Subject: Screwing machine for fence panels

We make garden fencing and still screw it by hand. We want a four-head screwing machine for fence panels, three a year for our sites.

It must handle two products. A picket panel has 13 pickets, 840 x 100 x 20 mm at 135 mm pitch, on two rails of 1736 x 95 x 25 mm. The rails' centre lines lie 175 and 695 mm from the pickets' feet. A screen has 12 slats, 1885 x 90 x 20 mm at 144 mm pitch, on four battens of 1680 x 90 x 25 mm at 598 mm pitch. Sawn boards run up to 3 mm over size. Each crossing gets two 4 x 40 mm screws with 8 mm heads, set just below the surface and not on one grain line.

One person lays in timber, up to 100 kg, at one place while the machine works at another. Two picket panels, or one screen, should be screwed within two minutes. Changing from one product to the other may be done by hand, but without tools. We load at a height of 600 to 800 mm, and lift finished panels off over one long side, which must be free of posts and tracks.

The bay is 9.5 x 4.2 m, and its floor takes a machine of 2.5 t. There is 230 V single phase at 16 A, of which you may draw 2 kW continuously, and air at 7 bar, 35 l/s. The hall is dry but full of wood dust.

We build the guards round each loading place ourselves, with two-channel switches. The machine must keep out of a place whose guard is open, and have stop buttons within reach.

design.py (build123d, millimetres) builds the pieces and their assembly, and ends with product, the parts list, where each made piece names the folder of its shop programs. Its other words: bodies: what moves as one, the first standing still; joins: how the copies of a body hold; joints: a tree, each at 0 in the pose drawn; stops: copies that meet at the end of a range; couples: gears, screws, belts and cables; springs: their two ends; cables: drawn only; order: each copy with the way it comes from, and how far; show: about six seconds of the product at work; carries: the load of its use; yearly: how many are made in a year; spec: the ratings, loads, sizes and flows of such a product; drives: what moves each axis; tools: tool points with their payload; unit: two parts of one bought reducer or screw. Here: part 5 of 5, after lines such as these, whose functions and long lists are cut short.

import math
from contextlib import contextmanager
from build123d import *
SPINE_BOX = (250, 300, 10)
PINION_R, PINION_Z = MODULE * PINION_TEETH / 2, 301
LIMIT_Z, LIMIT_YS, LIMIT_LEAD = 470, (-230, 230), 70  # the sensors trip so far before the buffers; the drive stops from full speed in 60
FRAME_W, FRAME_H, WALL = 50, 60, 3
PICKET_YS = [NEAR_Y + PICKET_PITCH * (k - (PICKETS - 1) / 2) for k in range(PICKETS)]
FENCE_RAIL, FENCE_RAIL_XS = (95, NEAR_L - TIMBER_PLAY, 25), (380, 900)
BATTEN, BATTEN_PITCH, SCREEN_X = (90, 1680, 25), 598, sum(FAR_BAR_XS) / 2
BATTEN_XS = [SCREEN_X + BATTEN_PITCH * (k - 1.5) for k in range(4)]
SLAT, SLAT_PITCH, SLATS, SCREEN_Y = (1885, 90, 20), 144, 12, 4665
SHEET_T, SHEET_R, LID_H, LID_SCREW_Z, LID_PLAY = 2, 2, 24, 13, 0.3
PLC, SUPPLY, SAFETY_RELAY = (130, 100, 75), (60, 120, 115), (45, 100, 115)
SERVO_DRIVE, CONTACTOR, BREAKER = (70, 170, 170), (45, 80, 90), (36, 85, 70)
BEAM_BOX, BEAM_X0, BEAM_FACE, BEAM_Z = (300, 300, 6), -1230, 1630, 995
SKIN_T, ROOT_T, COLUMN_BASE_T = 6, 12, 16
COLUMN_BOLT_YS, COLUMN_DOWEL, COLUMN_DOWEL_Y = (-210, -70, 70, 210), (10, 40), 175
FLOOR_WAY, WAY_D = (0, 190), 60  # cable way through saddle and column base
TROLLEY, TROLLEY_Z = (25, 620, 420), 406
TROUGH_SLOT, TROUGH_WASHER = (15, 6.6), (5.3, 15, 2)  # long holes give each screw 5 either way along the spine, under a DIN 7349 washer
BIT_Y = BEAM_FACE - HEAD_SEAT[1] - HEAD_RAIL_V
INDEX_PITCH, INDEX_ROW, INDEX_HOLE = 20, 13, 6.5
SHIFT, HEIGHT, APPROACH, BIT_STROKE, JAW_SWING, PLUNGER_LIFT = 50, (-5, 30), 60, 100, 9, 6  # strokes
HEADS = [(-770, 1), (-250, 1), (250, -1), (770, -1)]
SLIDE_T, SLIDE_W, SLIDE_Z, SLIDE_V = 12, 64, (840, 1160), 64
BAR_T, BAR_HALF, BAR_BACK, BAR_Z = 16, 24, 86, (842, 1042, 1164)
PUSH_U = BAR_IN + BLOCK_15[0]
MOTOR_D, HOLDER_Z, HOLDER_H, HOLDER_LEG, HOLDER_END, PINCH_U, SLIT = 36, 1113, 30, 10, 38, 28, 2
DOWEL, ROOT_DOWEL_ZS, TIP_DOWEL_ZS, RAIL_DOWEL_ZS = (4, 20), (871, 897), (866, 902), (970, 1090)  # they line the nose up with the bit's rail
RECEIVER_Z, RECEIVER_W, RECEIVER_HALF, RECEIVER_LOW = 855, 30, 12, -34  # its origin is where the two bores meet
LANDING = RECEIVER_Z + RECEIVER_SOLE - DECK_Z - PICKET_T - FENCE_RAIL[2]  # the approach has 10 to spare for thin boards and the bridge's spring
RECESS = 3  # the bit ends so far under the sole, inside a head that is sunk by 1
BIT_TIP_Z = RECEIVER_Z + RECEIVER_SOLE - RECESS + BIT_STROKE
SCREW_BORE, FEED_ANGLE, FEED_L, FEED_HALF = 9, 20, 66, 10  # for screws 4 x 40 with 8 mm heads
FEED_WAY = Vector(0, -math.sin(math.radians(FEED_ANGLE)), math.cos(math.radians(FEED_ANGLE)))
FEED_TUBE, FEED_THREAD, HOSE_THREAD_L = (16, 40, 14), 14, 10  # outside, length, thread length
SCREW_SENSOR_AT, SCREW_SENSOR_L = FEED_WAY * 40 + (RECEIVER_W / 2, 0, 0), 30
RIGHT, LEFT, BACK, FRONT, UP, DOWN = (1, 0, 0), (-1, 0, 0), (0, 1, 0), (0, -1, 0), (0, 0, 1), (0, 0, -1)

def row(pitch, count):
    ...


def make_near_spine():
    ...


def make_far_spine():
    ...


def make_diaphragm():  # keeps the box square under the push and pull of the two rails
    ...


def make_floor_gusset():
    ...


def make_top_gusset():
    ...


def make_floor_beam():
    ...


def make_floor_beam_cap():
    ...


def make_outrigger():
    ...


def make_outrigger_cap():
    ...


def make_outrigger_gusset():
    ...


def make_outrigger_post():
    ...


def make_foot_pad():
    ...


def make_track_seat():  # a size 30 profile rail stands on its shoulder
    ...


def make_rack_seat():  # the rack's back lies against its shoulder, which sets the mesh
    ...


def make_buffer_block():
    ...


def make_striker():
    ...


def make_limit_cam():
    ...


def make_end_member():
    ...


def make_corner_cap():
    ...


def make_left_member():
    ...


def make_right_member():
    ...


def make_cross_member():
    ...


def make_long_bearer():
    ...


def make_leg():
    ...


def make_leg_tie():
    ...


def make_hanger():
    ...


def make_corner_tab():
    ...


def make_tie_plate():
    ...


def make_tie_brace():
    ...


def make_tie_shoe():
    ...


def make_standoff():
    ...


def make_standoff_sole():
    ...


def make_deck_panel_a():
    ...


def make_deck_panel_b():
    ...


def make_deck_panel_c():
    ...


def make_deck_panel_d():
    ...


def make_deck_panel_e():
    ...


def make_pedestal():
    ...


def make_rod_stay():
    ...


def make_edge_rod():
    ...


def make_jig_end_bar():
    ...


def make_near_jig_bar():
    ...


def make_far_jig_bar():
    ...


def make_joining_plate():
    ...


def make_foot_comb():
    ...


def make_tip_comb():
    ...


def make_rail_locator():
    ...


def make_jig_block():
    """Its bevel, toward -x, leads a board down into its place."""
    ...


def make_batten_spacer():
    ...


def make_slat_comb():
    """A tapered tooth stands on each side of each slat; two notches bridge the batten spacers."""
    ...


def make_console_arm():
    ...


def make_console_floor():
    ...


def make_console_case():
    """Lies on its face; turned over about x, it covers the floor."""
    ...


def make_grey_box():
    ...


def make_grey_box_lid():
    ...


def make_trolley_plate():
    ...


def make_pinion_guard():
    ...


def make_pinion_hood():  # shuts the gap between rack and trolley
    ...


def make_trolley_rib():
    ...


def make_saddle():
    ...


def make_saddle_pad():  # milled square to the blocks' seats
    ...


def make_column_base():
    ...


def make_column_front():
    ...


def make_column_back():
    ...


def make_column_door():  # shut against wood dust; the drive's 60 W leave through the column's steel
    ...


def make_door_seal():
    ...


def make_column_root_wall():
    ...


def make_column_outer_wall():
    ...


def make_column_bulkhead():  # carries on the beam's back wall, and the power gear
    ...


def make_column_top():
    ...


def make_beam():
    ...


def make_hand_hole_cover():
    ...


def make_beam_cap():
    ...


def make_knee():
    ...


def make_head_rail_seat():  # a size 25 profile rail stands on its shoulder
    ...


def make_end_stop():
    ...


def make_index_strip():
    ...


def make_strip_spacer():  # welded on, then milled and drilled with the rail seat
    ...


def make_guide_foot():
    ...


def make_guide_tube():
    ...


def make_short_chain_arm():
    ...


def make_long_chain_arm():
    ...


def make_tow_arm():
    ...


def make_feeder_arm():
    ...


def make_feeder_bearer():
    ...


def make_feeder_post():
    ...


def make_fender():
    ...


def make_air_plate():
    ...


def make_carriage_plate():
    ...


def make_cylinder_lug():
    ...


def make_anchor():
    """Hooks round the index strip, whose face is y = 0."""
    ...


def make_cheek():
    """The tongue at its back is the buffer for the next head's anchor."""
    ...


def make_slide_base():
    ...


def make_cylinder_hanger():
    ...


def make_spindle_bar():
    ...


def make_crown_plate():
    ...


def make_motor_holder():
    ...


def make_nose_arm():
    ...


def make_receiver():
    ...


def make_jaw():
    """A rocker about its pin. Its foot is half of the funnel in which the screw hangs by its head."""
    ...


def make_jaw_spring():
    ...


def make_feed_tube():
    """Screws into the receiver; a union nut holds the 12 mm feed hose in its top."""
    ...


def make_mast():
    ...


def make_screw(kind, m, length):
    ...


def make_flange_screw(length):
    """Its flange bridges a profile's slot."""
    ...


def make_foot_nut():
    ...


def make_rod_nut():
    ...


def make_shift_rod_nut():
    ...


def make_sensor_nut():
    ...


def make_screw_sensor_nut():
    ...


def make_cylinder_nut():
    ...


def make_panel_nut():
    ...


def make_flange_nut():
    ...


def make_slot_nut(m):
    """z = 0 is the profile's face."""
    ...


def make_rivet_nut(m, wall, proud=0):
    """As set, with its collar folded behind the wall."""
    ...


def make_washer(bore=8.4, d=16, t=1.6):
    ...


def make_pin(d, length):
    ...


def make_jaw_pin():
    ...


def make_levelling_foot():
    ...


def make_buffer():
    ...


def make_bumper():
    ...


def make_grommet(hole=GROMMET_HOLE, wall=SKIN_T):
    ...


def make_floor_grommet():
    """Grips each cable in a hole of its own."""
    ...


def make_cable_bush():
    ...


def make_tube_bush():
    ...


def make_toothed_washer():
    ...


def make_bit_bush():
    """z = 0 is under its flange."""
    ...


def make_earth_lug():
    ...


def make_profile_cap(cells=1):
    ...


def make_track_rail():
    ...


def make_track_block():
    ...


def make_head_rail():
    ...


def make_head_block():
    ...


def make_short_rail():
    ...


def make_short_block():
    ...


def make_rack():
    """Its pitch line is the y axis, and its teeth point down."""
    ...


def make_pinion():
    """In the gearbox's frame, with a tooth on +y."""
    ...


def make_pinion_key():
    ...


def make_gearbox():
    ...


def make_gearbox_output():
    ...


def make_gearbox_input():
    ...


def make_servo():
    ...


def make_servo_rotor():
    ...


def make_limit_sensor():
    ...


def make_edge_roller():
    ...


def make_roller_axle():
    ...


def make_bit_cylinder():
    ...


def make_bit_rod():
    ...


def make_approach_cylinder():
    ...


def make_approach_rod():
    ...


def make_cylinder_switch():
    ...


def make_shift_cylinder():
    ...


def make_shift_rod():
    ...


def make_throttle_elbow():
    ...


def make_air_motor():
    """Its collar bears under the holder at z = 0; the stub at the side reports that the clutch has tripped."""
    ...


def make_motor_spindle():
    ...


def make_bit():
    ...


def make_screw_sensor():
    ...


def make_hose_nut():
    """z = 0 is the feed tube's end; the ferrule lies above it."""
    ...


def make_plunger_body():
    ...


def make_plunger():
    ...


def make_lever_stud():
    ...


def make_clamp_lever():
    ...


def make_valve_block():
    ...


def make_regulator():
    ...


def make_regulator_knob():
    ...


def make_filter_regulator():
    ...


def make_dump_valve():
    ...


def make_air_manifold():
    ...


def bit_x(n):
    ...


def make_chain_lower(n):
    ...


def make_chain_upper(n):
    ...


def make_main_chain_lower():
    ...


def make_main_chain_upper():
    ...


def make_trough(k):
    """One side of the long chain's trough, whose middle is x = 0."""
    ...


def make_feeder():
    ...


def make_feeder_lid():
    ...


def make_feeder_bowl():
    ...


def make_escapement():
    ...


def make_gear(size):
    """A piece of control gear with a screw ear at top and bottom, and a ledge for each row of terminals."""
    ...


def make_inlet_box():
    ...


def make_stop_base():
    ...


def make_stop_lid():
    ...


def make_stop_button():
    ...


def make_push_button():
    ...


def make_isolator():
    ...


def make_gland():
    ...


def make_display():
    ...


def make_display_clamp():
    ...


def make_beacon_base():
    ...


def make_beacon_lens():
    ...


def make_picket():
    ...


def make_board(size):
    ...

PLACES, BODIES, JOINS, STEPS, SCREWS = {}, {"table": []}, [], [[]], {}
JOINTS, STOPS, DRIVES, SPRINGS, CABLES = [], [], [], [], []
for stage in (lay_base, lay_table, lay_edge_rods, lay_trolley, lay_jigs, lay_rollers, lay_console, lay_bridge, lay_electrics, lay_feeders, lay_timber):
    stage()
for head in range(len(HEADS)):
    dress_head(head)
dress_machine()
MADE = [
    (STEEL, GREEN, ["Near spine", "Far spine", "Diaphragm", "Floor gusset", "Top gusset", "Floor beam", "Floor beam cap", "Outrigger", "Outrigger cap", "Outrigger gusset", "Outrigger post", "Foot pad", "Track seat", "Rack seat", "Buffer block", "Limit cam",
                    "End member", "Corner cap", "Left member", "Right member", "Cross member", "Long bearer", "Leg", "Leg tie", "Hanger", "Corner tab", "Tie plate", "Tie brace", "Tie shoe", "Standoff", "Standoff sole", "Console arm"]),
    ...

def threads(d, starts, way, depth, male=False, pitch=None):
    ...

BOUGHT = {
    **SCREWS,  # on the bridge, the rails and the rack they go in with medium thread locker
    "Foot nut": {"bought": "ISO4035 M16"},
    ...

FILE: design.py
FINE_THREADS = {
    "Trolley plate": threads(12, [(TROLLEY[0] / 2, y, LIMIT_Z - TROLLEY_Z) for y in LIMIT_YS], LEFT, TROLLEY[0], pitch=1),
    "Spindle bar": threads(10, [(0, SLIDE_V, BAR_Z[1] - BEAM_Z)], DOWN, 15, pitch=1.25),
    "Motor holder": threads(10, [(PUSH_U, 0, HOLDER_H)], DOWN, 18, pitch=1.25),
    "Receiver": threads(FEED_THREAD, [FEED_WAY * FEED_L], -FEED_WAY, FEED_TUBE[2] + 2, pitch=1) + threads(8, [SCREW_SENSOR_AT], LEFT, 11, pitch=1),
    "Feed tube": threads(FEED_THREAD, [(0, 0, -2)], DOWN, FEED_TUBE[2] - 2, True, 1) + threads(FEED_TUBE[0], [(0, 0, FEED_TUBE[1])], DOWN, HOSE_THREAD_L, True, 1),
}


def made(name, material, finish):
    return {"folder": name.lower().replace(" ", "_"), "material": material, "finish": finish, **({"threads": FINE_THREADS[name]} if name in FINE_THREADS else {})}


def all_heads(**moves):
    return {f"{name.replace('_', ' ')} {k + 1}": value for name, value in moves.items() for k in range(len(HEADS))}


def drive_screws(cycle, y, shift, seconds):
    """Goes to a row, sets the noses down, drives four screws and lifts."""
    return [{"move": {"travel": round(y - BIT_Y), **all_heads(shift=shift)}, "seconds": seconds}, {"move": all_heads(approach=LANDING), "seconds": 0.3},
            {"move": all_heads(bit=BIT_STROKE - RECESS, spindle=1800 * cycle, left_jaw=JAW_SWING, right_jaw=JAW_SWING), "seconds": 0.6, "steady": True}, {"move": all_heads(approach=0, bit=0, left_jaw=0, right_jaw=0), "seconds": 0.5}]


def set_heads(xs):
    """The change from one kind of panel to another: the heads are unpinned, slid over the new boards and pinned again."""
    slides = {f"set {n + 1}": INDEX_PITCH * round((x - bit_x(n) - SHIFT / 2) / INDEX_PITCH) for n, x in enumerate(xs)}
    return [{"move": all_heads(plunger=PLUNGER_LIFT), "seconds": 0.2}, {"move": slides, "seconds": 0.8}, {"move": all_heads(plunger=0), "seconds": 0.2}]


def copies(piece, shape):
    return [place * shape for place in PLACES[piece]]


if __name__ == "__main__":
    assembly = Compound(children=[
        *copies("Near spine", make_near_spine()),  # Near spine
        *copies("Far spine", make_far_spine()),  # Far spine
        *copies("Diaphragm", make_diaphragm()),  # Diaphragm
        *copies("Floor gusset", make_floor_gusset()),  # Floor gusset
        *copies("Top gusset", make_top_gusset()),  # Top gusset
        *copies("Floor beam", make_floor_beam()),  # Floor beam
        *copies("Floor beam cap", make_floor_beam_cap()),  # Floor beam cap
        *copies("Foot pad", make_foot_pad()),  # Foot pad
        *copies("Outrigger", make_outrigger()),  # Outrigger
        *copies("Outrigger gusset", make_outrigger_gusset()),  # Outrigger gusset
        *copies("Outrigger cap", make_outrigger_cap()),  # Outrigger cap
        *copies("Outrigger post", make_outrigger_post()),  # Outrigger post
        *copies("Rack seat", make_rack_seat()),  # Rack seat
        *copies("Track seat", make_track_seat()),  # Track seat
        *copies("Limit cam", make_limit_cam()),  # Limit cam
        *copies("Buffer block", make_buffer_block()),  # Buffer block
        *copies("Levelling foot", make_levelling_foot()),  # Levelling foot
        *copies("Foot nut", make_foot_nut()),  # Foot nut
        *copies("Track rail", make_track_rail()),  # Track rail
        *copies("Rack", make_rack()),  # Rack
        *copies("Track block", make_track_block()),  # Track block
        *copies("Buffer", make_buffer()),  # Buffer
        *copies("Bumper", make_bumper()),  # Bumper
        *copies("Spine grommet", make_grommet(WAY_D, SPINE_BOX[2])),  # Spine grommet
        *copies("Chain trough", make_trough(0)),  # Chain trough
        *copies("Glide trough", make_trough(1)),  # Glide trough
        *copies("Trough washer", make_washer(*TROUGH_WASHER)),  # Trough washer
        *copies("End member", make_end_member()),  # End member
        *copies("Left member", make_left_member()),  # Left member
        *copies("Right member", make_right_member()),  # Right member
        *copies("Corner cap", make_corner_cap()),  # Corner cap
        *copies("Cross member", make_cross_member()),  # Cross member
        *copies("Long bearer", make_long_bearer()),  # Long bearer
        *copies("Leg", make_leg()),  # Leg
        *copies("Leg tie", make_leg_tie()),  # Leg tie
        *copies("Hanger", make_hanger()),  # Hanger
        *copies("Corner tab", make_corner_tab()),  # Corner tab
        *copies("Tie plate", make_tie_plate()),  # Tie plate
        *copies("Tie brace", make_tie_brace()),  # Tie brace
        *copies("Tie shoe", make_tie_shoe()),  # Tie shoe
        *copies("Standoff", make_standoff()),  # Standoff
        *copies("Standoff sole", make_standoff_sole()),  # Standoff sole
        *copies("Console arm", make_console_arm()),  # Console arm
        *copies("Rivet nut M6", make_rivet_nut(6, WALL)),  # Rivet nut M6
        *copies("Pedestal", make_pedestal()),  # Pedestal
        *copies("Rod stay", make_rod_stay()),  # Rod stay
        *copies("Edge rod", make_edge_rod()),  # Edge rod
        *copies("Trolley plate", make_trolley_plate()),  # Trolley plate
        *copies("Trolley rib", make_trolley_rib()),  # Trolley rib
        *copies("Saddle", make_saddle()),  # Saddle
        *copies("Saddle pad", make_saddle_pad()),  # Saddle pad
        *copies("Pinion guard", make_pinion_guard()),  # Pinion guard
        *copies("Pinion hood", make_pinion_hood()),  # Pinion hood
        *copies("Striker", make_striker()),  # Striker
        *copies("Tow arm", make_tow_arm()),  # Tow arm
        *copies("Limit sensor", make_limit_sensor()),  # Limit sensor
        *copies("Sensor nut", make_sensor_nut()),  # Sensor nut
        *copies("Gearbox", make_gearbox()),  # Gearbox
        *copies("Gearbox output", make_gearbox_output()),  # Gearbox output
        *copies("Gearbox input", make_gearbox_input()),  # Gearbox input
        *copies("Pinion key", make_pinion_key()),  # Pinion key
        *copies("Pinion", make_pinion()),  # Pinion
        *copies("Servo", make_servo()),  # Servo
        *copies("Servo rotor", make_servo_rotor()),  # Servo rotor
        *copies("Main chain lower", make_main_chain_lower()),  # Main chain lower
        *copies("Main chain upper", make_main_chain_upper()),  # Main chain upper
        *copies("Earth lug", make_earth_lug()),  # Earth lug
        *copies("Toothed washer", make_toothed_washer()),  # Toothed washer
        *copies("Inlet box", make_inlet_box()),  # Inlet box
        *copies("Isolator", make_isolator()),  # Isolator
        *copies("Deck panel A", make_deck_panel_a()),  # Deck panel A
        *copies("Deck panel B", make_deck_panel_b()),  # Deck panel B
        *copies("Deck panel C", make_deck_panel_c()),  # Deck panel C
        *copies("Deck panel D", make_deck_panel_d()),  # Deck panel D
        *copies("Deck panel E", make_deck_panel_e()),  # Deck panel E
        *copies("Jig end bar", make_jig_end_bar()),  # Jig end bar
        *copies("Near jig bar", make_near_jig_bar()),  # Near jig bar
        *copies("Far jig bar", make_far_jig_bar()),  # Far jig bar
        *copies("Foot comb", make_foot_comb()),  # Foot comb
        *copies("Tip comb", make_tip_comb()),  # Tip comb
        *copies("Rail locator", make_rail_locator()),  # Rail locator
        *copies("Jig block", make_jig_block()),  # Jig block
        *copies("Batten spacer", make_batten_spacer()),  # Batten spacer
        *copies("Slat comb", make_slat_comb()),  # Slat comb
        *copies("Joining plate", make_joining_plate()),  # Joining plate
        *copies("Slot nut M6", make_slot_nut(6)),  # Slot nut M6
        *copies("Flange nut", make_flange_nut()),  # Flange nut
        *copies("Roller axle", make_roller_axle()),  # Roller axle
        *copies("Edge roller", make_edge_roller()),  # Edge roller
        *copies("Console floor", make_console_floor()),  # Console floor
        *copies("Rivet nut M4", make_rivet_nut(4, SHEET_T, LID_PLAY)),  # Rivet nut M4
        *copies("Gland", make_gland()),  # Gland
        *copies("Panel nut", make_panel_nut()),  # Panel nut
        *copies("Console case", make_console_case()),  # Console case
        *copies("Display", make_display()),  # Display
        *copies("Display clamp", make_display_clamp()),  # Display clamp
        *copies("Reset button", make_push_button()),  # Reset button
        *copies("Start button", make_push_button()),  # Start button
        *copies("Mode switch", make_push_button()),  # Mode switch
        *copies("Console stop", make_stop_button()),  # Console stop
        *copies("Column base", make_column_base()),  # Column base
        *copies("Column root wall", make_column_root_wall()),  # Column root wall
        *copies("Column bulkhead", make_column_bulkhead()),  # Column bulkhead
        *copies("Column outer wall", make_column_outer_wall()),  # Column outer wall
        *copies("Column front", make_column_front()),  # Column front
        *copies("Column back", make_column_back()),  # Column back
        *copies("Column top", make_column_top()),  # Column top
        *copies("Beam", make_beam()),  # Beam
        *copies("Knee", make_knee()),  # Knee
        *copies("Beam cap", make_beam_cap()),  # Beam cap
        *copies("Head rail seat", make_head_rail_seat()),  # Head rail seat
        *copies("Strip spacer", make_strip_spacer()),  # Strip spacer
        *copies("Column dowel", make_pin(*COLUMN_DOWEL)),  # Column dowel
        *copies("Floor grommet", make_floor_grommet()),  # Floor grommet
        *copies("Head rail", make_head_rail()),  # Head rail
        *copies("Index strip", make_index_strip()),  # Index strip
        *copies("Carriage plate", make_carriage_plate()),  # Carriage plate
        *copies("Head block", make_head_block()),  # Head block
        *copies("Cheek", make_cheek()),  # Cheek
        *copies("Cylinder lug", make_cylinder_lug()),  # Cylinder lug
        *copies("Shift cylinder", make_shift_cylinder()),  # Shift cylinder
        *copies("Shift rod", make_shift_rod()),  # Shift rod
        *copies("Cylinder nut", make_cylinder_nut()),  # Cylinder nut
        *copies("Shift rod nut", make_shift_rod_nut()),  # Shift rod nut
        *copies("Anchor", make_anchor()),  # Anchor
        *copies("Throttle elbow", make_throttle_elbow()),  # Throttle elbow
        *copies("Mast", make_mast()),  # Mast
        *copies("Valve block", make_valve_block()),  # Valve block
        *copies("Regulator", make_regulator()),  # Regulator
        *copies("Regulator knob", make_regulator_knob()),  # Regulator knob
        *copies("Short chain arm", make_short_chain_arm()),  # Short chain arm
        *copies("Slide base", make_slide_base()),  # Slide base
        *copies("Short rail", make_short_rail()),  # Short rail
        *copies("Short block", make_short_block()),  # Short block
        *copies("Spindle bar", make_spindle_bar()),  # Spindle bar
        *copies("Dowel", make_pin(*DOWEL)),  # Dowel
        *copies("Motor holder", make_motor_holder()),  # Motor holder
        *copies("Air motor", make_air_motor()),  # Air motor
        *copies("Motor spindle", make_motor_spindle()),  # Motor spindle
        *copies("Bit", make_bit()),  # Bit
        *copies("Receiver", make_receiver()),  # Receiver
        *copies("Bit bush", make_bit_bush()),  # Bit bush
        *copies("Jaw spring", make_jaw_spring()),  # Jaw spring
        *copies("Jaw", make_jaw()),  # Jaw
        *copies("Jaw pin", make_jaw_pin()),  # Jaw pin
        *copies("Feed tube", make_feed_tube()),  # Feed tube
        *copies("Hose nut", make_hose_nut()),  # Hose nut
        *copies("Screw sensor", make_screw_sensor()),  # Screw sensor
        *copies("Screw sensor nut", make_screw_sensor_nut()),  # Screw sensor nut
        *copies("Nose arm", make_nose_arm()),  # Nose arm
        *copies("Bit cylinder", make_bit_cylinder()),  # Bit cylinder
        *copies("Bit rod", make_bit_rod()),  # Bit rod
        *copies("Bit switch", make_cylinder_switch()),  # Bit switch
        *copies("Crown plate", make_crown_plate()),  # Crown plate
        *copies("Rod nut", make_rod_nut()),  # Rod nut
        *copies("Approach cylinder", make_approach_cylinder()),  # Approach cylinder
        *copies("Approach rod", make_approach_rod()),  # Approach rod
        *copies("Approach switch", make_cylinder_switch()),  # Approach switch
        *copies("Cylinder hanger", make_cylinder_hanger()),  # Cylinder hanger
        *copies("Washer", make_washer()),  # Washer
        *copies("Plunger body", make_plunger_body()),  # Plunger body
        *copies("Plunger", make_plunger()),  # Plunger
        *copies("Long chain arm", make_long_chain_arm()),  # Long chain arm
        *copies("Lever stud", make_lever_stud()),  # Lever stud
        *copies("Clamp lever", make_clamp_lever()),  # Clamp lever
        *copies("End stop", make_end_stop()),  # End stop
        *copies("Grommet", make_grommet()),  # Grommet
        *copies("Chain A lower", make_chain_lower(0)),  # Chain A lower
        *copies("Chain A upper", make_chain_upper(0)),  # Chain A upper
        *copies("Chain C lower", make_chain_lower(2)),  # Chain C lower
        *copies("Chain C upper", make_chain_upper(2)),  # Chain C upper
        *copies("Chain B lower", make_chain_lower(1)),  # Chain B lower
        *copies("Chain B upper", make_chain_upper(1)),  # Chain B upper
        *copies("Chain D lower", make_chain_lower(3)),  # Chain D lower
        *copies("Chain D upper", make_chain_upper(3)),  # Chain D upper
        *copies("Cable bush", make_cable_bush()),  # Cable bush
        *copies("Guide foot", make_guide_foot()),  # Guide foot
        *copies("Guide tube", make_guide_tube()),  # Guide tube
        *copies("Tube bush", make_tube_bush()),  # Tube bush
        *copies("Beacon base", make_beacon_base()),  # Beacon base
        *copies("Beacon lens", make_beacon_lens()),  # Beacon lens
        *copies("Hand hole cover", make_hand_hole_cover()),  # Hand hole cover
        *copies("Stop base", make_stop_base()),  # Stop base
        *copies("Stop lid", make_stop_lid()),  # Stop lid
        *copies("Stop button", make_stop_button()),  # Stop button
        *copies("Servo drive", make_gear(SERVO_DRIVE)),  # Servo drive
        *copies("Contactor", make_gear(CONTACTOR)),  # Contactor
        *copies("Breaker", make_gear(BREAKER)),  # Breaker
        *copies("Control breaker", make_gear(BREAKER)),  # Control breaker
        *copies("Column door", make_column_door()),  # Column door
        *copies("Door seal", make_door_seal()),  # Door seal
        *copies("Grey box", make_grey_box()),  # Grey box
        *copies("Box grommet", make_grommet(WAY_D, SHEET_T + SKIN_T)),  # Box grommet
        *copies("PLC", make_gear(PLC)),  # PLC
        *copies("Safety relay", make_gear(SAFETY_RELAY)),  # Safety relay
        *copies("Power supply", make_gear(SUPPLY)),  # Power supply
        *copies("Grey box lid", make_grey_box_lid()),  # Grey box lid
        *copies("Feeder arm", make_feeder_arm()),  # Feeder arm
        *copies("Slot nut M8", make_slot_nut(8)),  # Slot nut M8
        *copies("Feeder bearer", make_feeder_bearer()),  # Feeder bearer
        *copies("Bearer screw", make_flange_screw(50)),  # Bearer screw
        *copies("Feeder post", make_feeder_post()),  # Feeder post
        *copies("Slot nut M4", make_slot_nut(4)),  # Slot nut M4
        *copies("Fender", make_fender()),  # Fender
        *copies("Fender screw", make_flange_screw(100)),  # Fender screw
        *copies("Profile cap", make_profile_cap()),  # Profile cap
        *copies("Wide profile cap", make_profile_cap(2)),  # Wide profile cap
        *copies("Air plate", make_air_plate()),  # Air plate
        *copies("Filter regulator", make_filter_regulator()),  # Filter regulator
        *copies("Dump valve", make_dump_valve()),  # Dump valve
        *copies("Air manifold", make_air_manifold()),  # Air manifold
        *copies("Feeder", make_feeder()),  # Feeder
        *copies("Feeder bowl", make_feeder_bowl()),  # Feeder bowl
        *copies("Feeder lid", make_feeder_lid()),  # Feeder lid
        *copies("Escapement", make_escapement()),  # Escapement
        *copies("Picket", make_picket()),  # Picket
        *copies("Fence rail", make_board(FENCE_RAIL)),  # Fence rail
        *copies("Batten", make_board(BATTEN)),  # Batten
        *copies("Slat", make_board(SLAT)),  # Slat
        *copies("Button screw M4x12", make_screw("Button", 4, 12)),  # Button screw M4x12
        *copies("Button screw M5x8", make_screw("Button", 5, 8)),  # Button screw M5x8
        *copies("Button screw M5x10", make_screw("Button", 5, 10)),  # Button screw M5x10
        *copies("Button screw M6x12", make_screw("Button", 6, 12)),  # Button screw M6x12
        *copies("Button screw M6x35", make_screw("Button", 6, 35)),  # Button screw M6x35
        *copies("Button screw M6x45", make_screw("Button", 6, 45)),  # Button screw M6x45
        *copies("Cap screw M4x12", make_screw("Cap", 4, 12)),  # Cap screw M4x12
        *copies("Cap screw M4x14", make_screw("Cap", 4, 14)),  # Cap screw M4x14
        *copies("Cap screw M4x20", make_screw("Cap", 4, 20)),  # Cap screw M4x20
        *copies("Cap screw M4x40", make_screw("Cap", 4, 40)),  # Cap screw M4x40
        *copies("Cap screw M4x60", make_screw("Cap", 4, 60)),  # Cap screw M4x60
        *copies("Cap screw M5x12", make_screw("Cap", 5, 12)),  # Cap screw M5x12
        *copies("Cap screw M5x20", make_screw("Cap", 5, 20)),  # Cap screw M5x20
        *copies("Cap screw M5x25", make_screw("Cap", 5, 25)),  # Cap screw M5x25
        *copies("Cap screw M5x30", make_screw("Cap", 5, 30)),  # Cap screw M5x30
        *copies("Cap screw M5x35", make_screw("Cap", 5, 35)),  # Cap screw M5x35
        *copies("Cap screw M5x40", make_screw("Cap", 5, 40)),  # Cap screw M5x40
        *copies("Cap screw M6x10", make_screw("Cap", 6, 10)),  # Cap screw M6x10
        *copies("Cap screw M6x16", make_screw("Cap", 6, 16)),  # Cap screw M6x16
        *copies("Cap screw M6x18", make_screw("Cap", 6, 18)),  # Cap screw M6x18
        *copies("Cap screw M6x20", make_screw("Cap", 6, 20)),  # Cap screw M6x20
        *copies("Cap screw M6x25", make_screw("Cap", 6, 25)),  # Cap screw M6x25
        *copies("Cap screw M6x30", make_screw("Cap", 6, 30)),  # Cap screw M6x30
        *copies("Cap screw M6x35", make_screw("Cap", 6, 35)),  # Cap screw M6x35
        *copies("Cap screw M6x45", make_screw("Cap", 6, 45)),  # Cap screw M6x45
        *copies("Cap screw M6x55", make_screw("Cap", 6, 55)),  # Cap screw M6x55
        *copies("Cap screw M6x65", make_screw("Cap", 6, 65)),  # Cap screw M6x65
        *copies("Cap screw M8x20", make_screw("Cap", 8, 20)),  # Cap screw M8x20
        *copies("Cap screw M8x25", make_screw("Cap", 8, 25)),  # Cap screw M8x25
        *copies("Cap screw M10x35", make_screw("Cap", 10, 35)),  # Cap screw M10x35
        *copies("Cap screw M12x40", make_screw("Cap", 12, 40)),  # Cap screw M12x40
        *copies("Set screw M3x5", make_screw("Set", 3, 5)),  # Set screw M3x5
        *copies("Set screw M4x5", make_screw("Set", 4, 5)),  # Set screw M4x5
        *copies("Set screw M5x6", make_screw("Set", 5, 6)),  # Set screw M5x6
        *copies("Set screw M5x8", make_screw("Set", 5, 8)),  # Set screw M5x8
        *copies("Set screw M6x8", make_screw("Set", 6, 8)),  # Set screw M6x8
        *copies("Sunk screw M5x12", make_screw("Sunk", 5, 12)),  # Sunk screw M5x12
        *copies("Sunk screw M6x30", make_screw("Sunk", 6, 30)),  # Sunk screw M6x30
        *copies("Sunk screw M6x40", make_screw("Sunk", 6, 40)),  # Sunk screw M6x40
        *copies("Sunk screw M6x50", make_screw("Sunk", 6, 50)),  # Sunk screw M6x50
    ])

product = {
    "name": "Travelling four-head screwing machine for fence panels",
    "yearly": 3,
    "pieces": {**{name: made(name, material, finish) for material, finish, names in MADE for name in names}, **BOUGHT},
    "bodies": BODIES,
    "joins": JOINS,  # welds are MAG fillets, but for the plugs of the diaphragms
    "joints": JOINTS,
    "stops": STOPS,
    "couples": [
        {"follows": "pinion", "drive": "travel", "ratio": math.degrees(1 / PINION_R), "between": ["Pinion-1", "Rack-1"], "unit": True},
        {"follows": "rotor", "drive": "pinion", "ratio": 10, "between": ["Gearbox input-1", "Gearbox output-1"], "unit": True},
    ],
    "drives": DRIVES,
    "springs": SPRINGS,
    "tools": [{"on": f"Bit-{n + 1}", "at": [bit_x(n), BIT_Y, BIT_TIP_Z], "payload_kg": 0.01} for n in range(len(HEADS))],

    # Supply rails
    #   230 V 16 A: inlet box with lockable isolator and 30 mA breaker C16 > long chain (3 x 2.5 mm2) > breaker C13 > two contactors in series > servo drive (9 A, 27 A peak to the motor)
    #   earth: inlet box > stud on the spine > long chain (4 mm2) > stud in the column > studs on its door, in the grey box and on its lid
    #   230 V 2 A: long chain > breaker C4 > terminals of the 24 V supply > the four feeders, looped (3 x 1 mm2, 50 W each)
    #   24 V 5 A: supply > safety relay > PLC; loads: brake 0.5 A, contactors 0.5 A, heads 4 x 0.3 A, PLC, panel, beacons and dump valve 1 A
    #   air 28 l/s, 7 bar at the inlet for 6 at the heads: long chain (two hoses, bore 10) > filter regulator > dump valve > feeders, and manifold > each head's chain (bore 8)
    # Loads and inputs
    #   servo and brake: drive, orange cable 4 x 1.5 + 2 x 0.75 mm2; encoder: drive, green cable; both limit sensors: drive inputs; drive: PLC bus lead
    #   shift, approach and bit cylinders, air motor (through its regulator): the head's valve block, which the PLC feeds by one bus lead in the head's chain
    #   cylinder switches, clutch signal and screw sensor: inputs of that valve block
    #   display with start and mode buttons: bus lead through the long chain to the PLC; feeders: looped bus lead; beacons: PLC outputs
    #   the bit cylinder pushes at 3.5 bar (280 N), so the approach cylinder's 483 N keep the foot on the boards with 200 N while the screw goes in
    # Stopping
    #   reset and three stop buttons, two channels, on leads of their own: safety relay, which has a lead to the drive's safe inputs and outputs
    #   a stop (category 1): the drive ramps down in 0.14 s and 60 mm; after 0.2 s come safe torque off, safe brake control and both contactors
    #   at once the relay cuts the valves' supply and the dump valve: the pushing sides vent, and the checks only keep the heads from dropping
    #   each station's guard, which belongs to the site, has a socket on the inlet box and two channels of its own through the long chain to the relay
    #   while one station's guard is open, the drive's safely limited position keeps the bridge in the other; opening that one too is a stop
    "cables": CABLES,
    "order": STEPS[0],
    "show": [*drive_screws(1, PICKET_YS[7] + 20, 0, 1), *drive_screws(2, PICKET_YS[7] - 20, SHIFT, 0.4), *set_heads(BATTEN_XS), *drive_screws(3, SCREEN_Y + row(SLAT_PITCH, SLATS)[0], SHIFT, 3.7)],
    "carries": [{"on": ["Deck panel A-1", "Deck panel B-1"], "newtons": 1000}, {"on": ["Deck panel D-1", "Deck panel E-1"], "newtons": 1000}],
    "spec": {
        "grams": 1900000,
        "volts": 230,
        "watts": 2000,
        "flows": [{"of": "air", "bar": 0.5, "in": list(Vector(bit_x(0), BIT_Y, RECEIVER_Z) + FEED_WAY * (FEED_L + FEED_TUBE[1])), "out": [bit_x(0), BIT_Y, RECEIVER_Z + RECEIVER_LOW + 2], "bore": 8}],  # blows a screw into the jaws
        "loads": [{"on": f"Motor holder-{n + 1}", "newtons": 483, "way": UP} for n in range(len(HEADS))],
    },
}
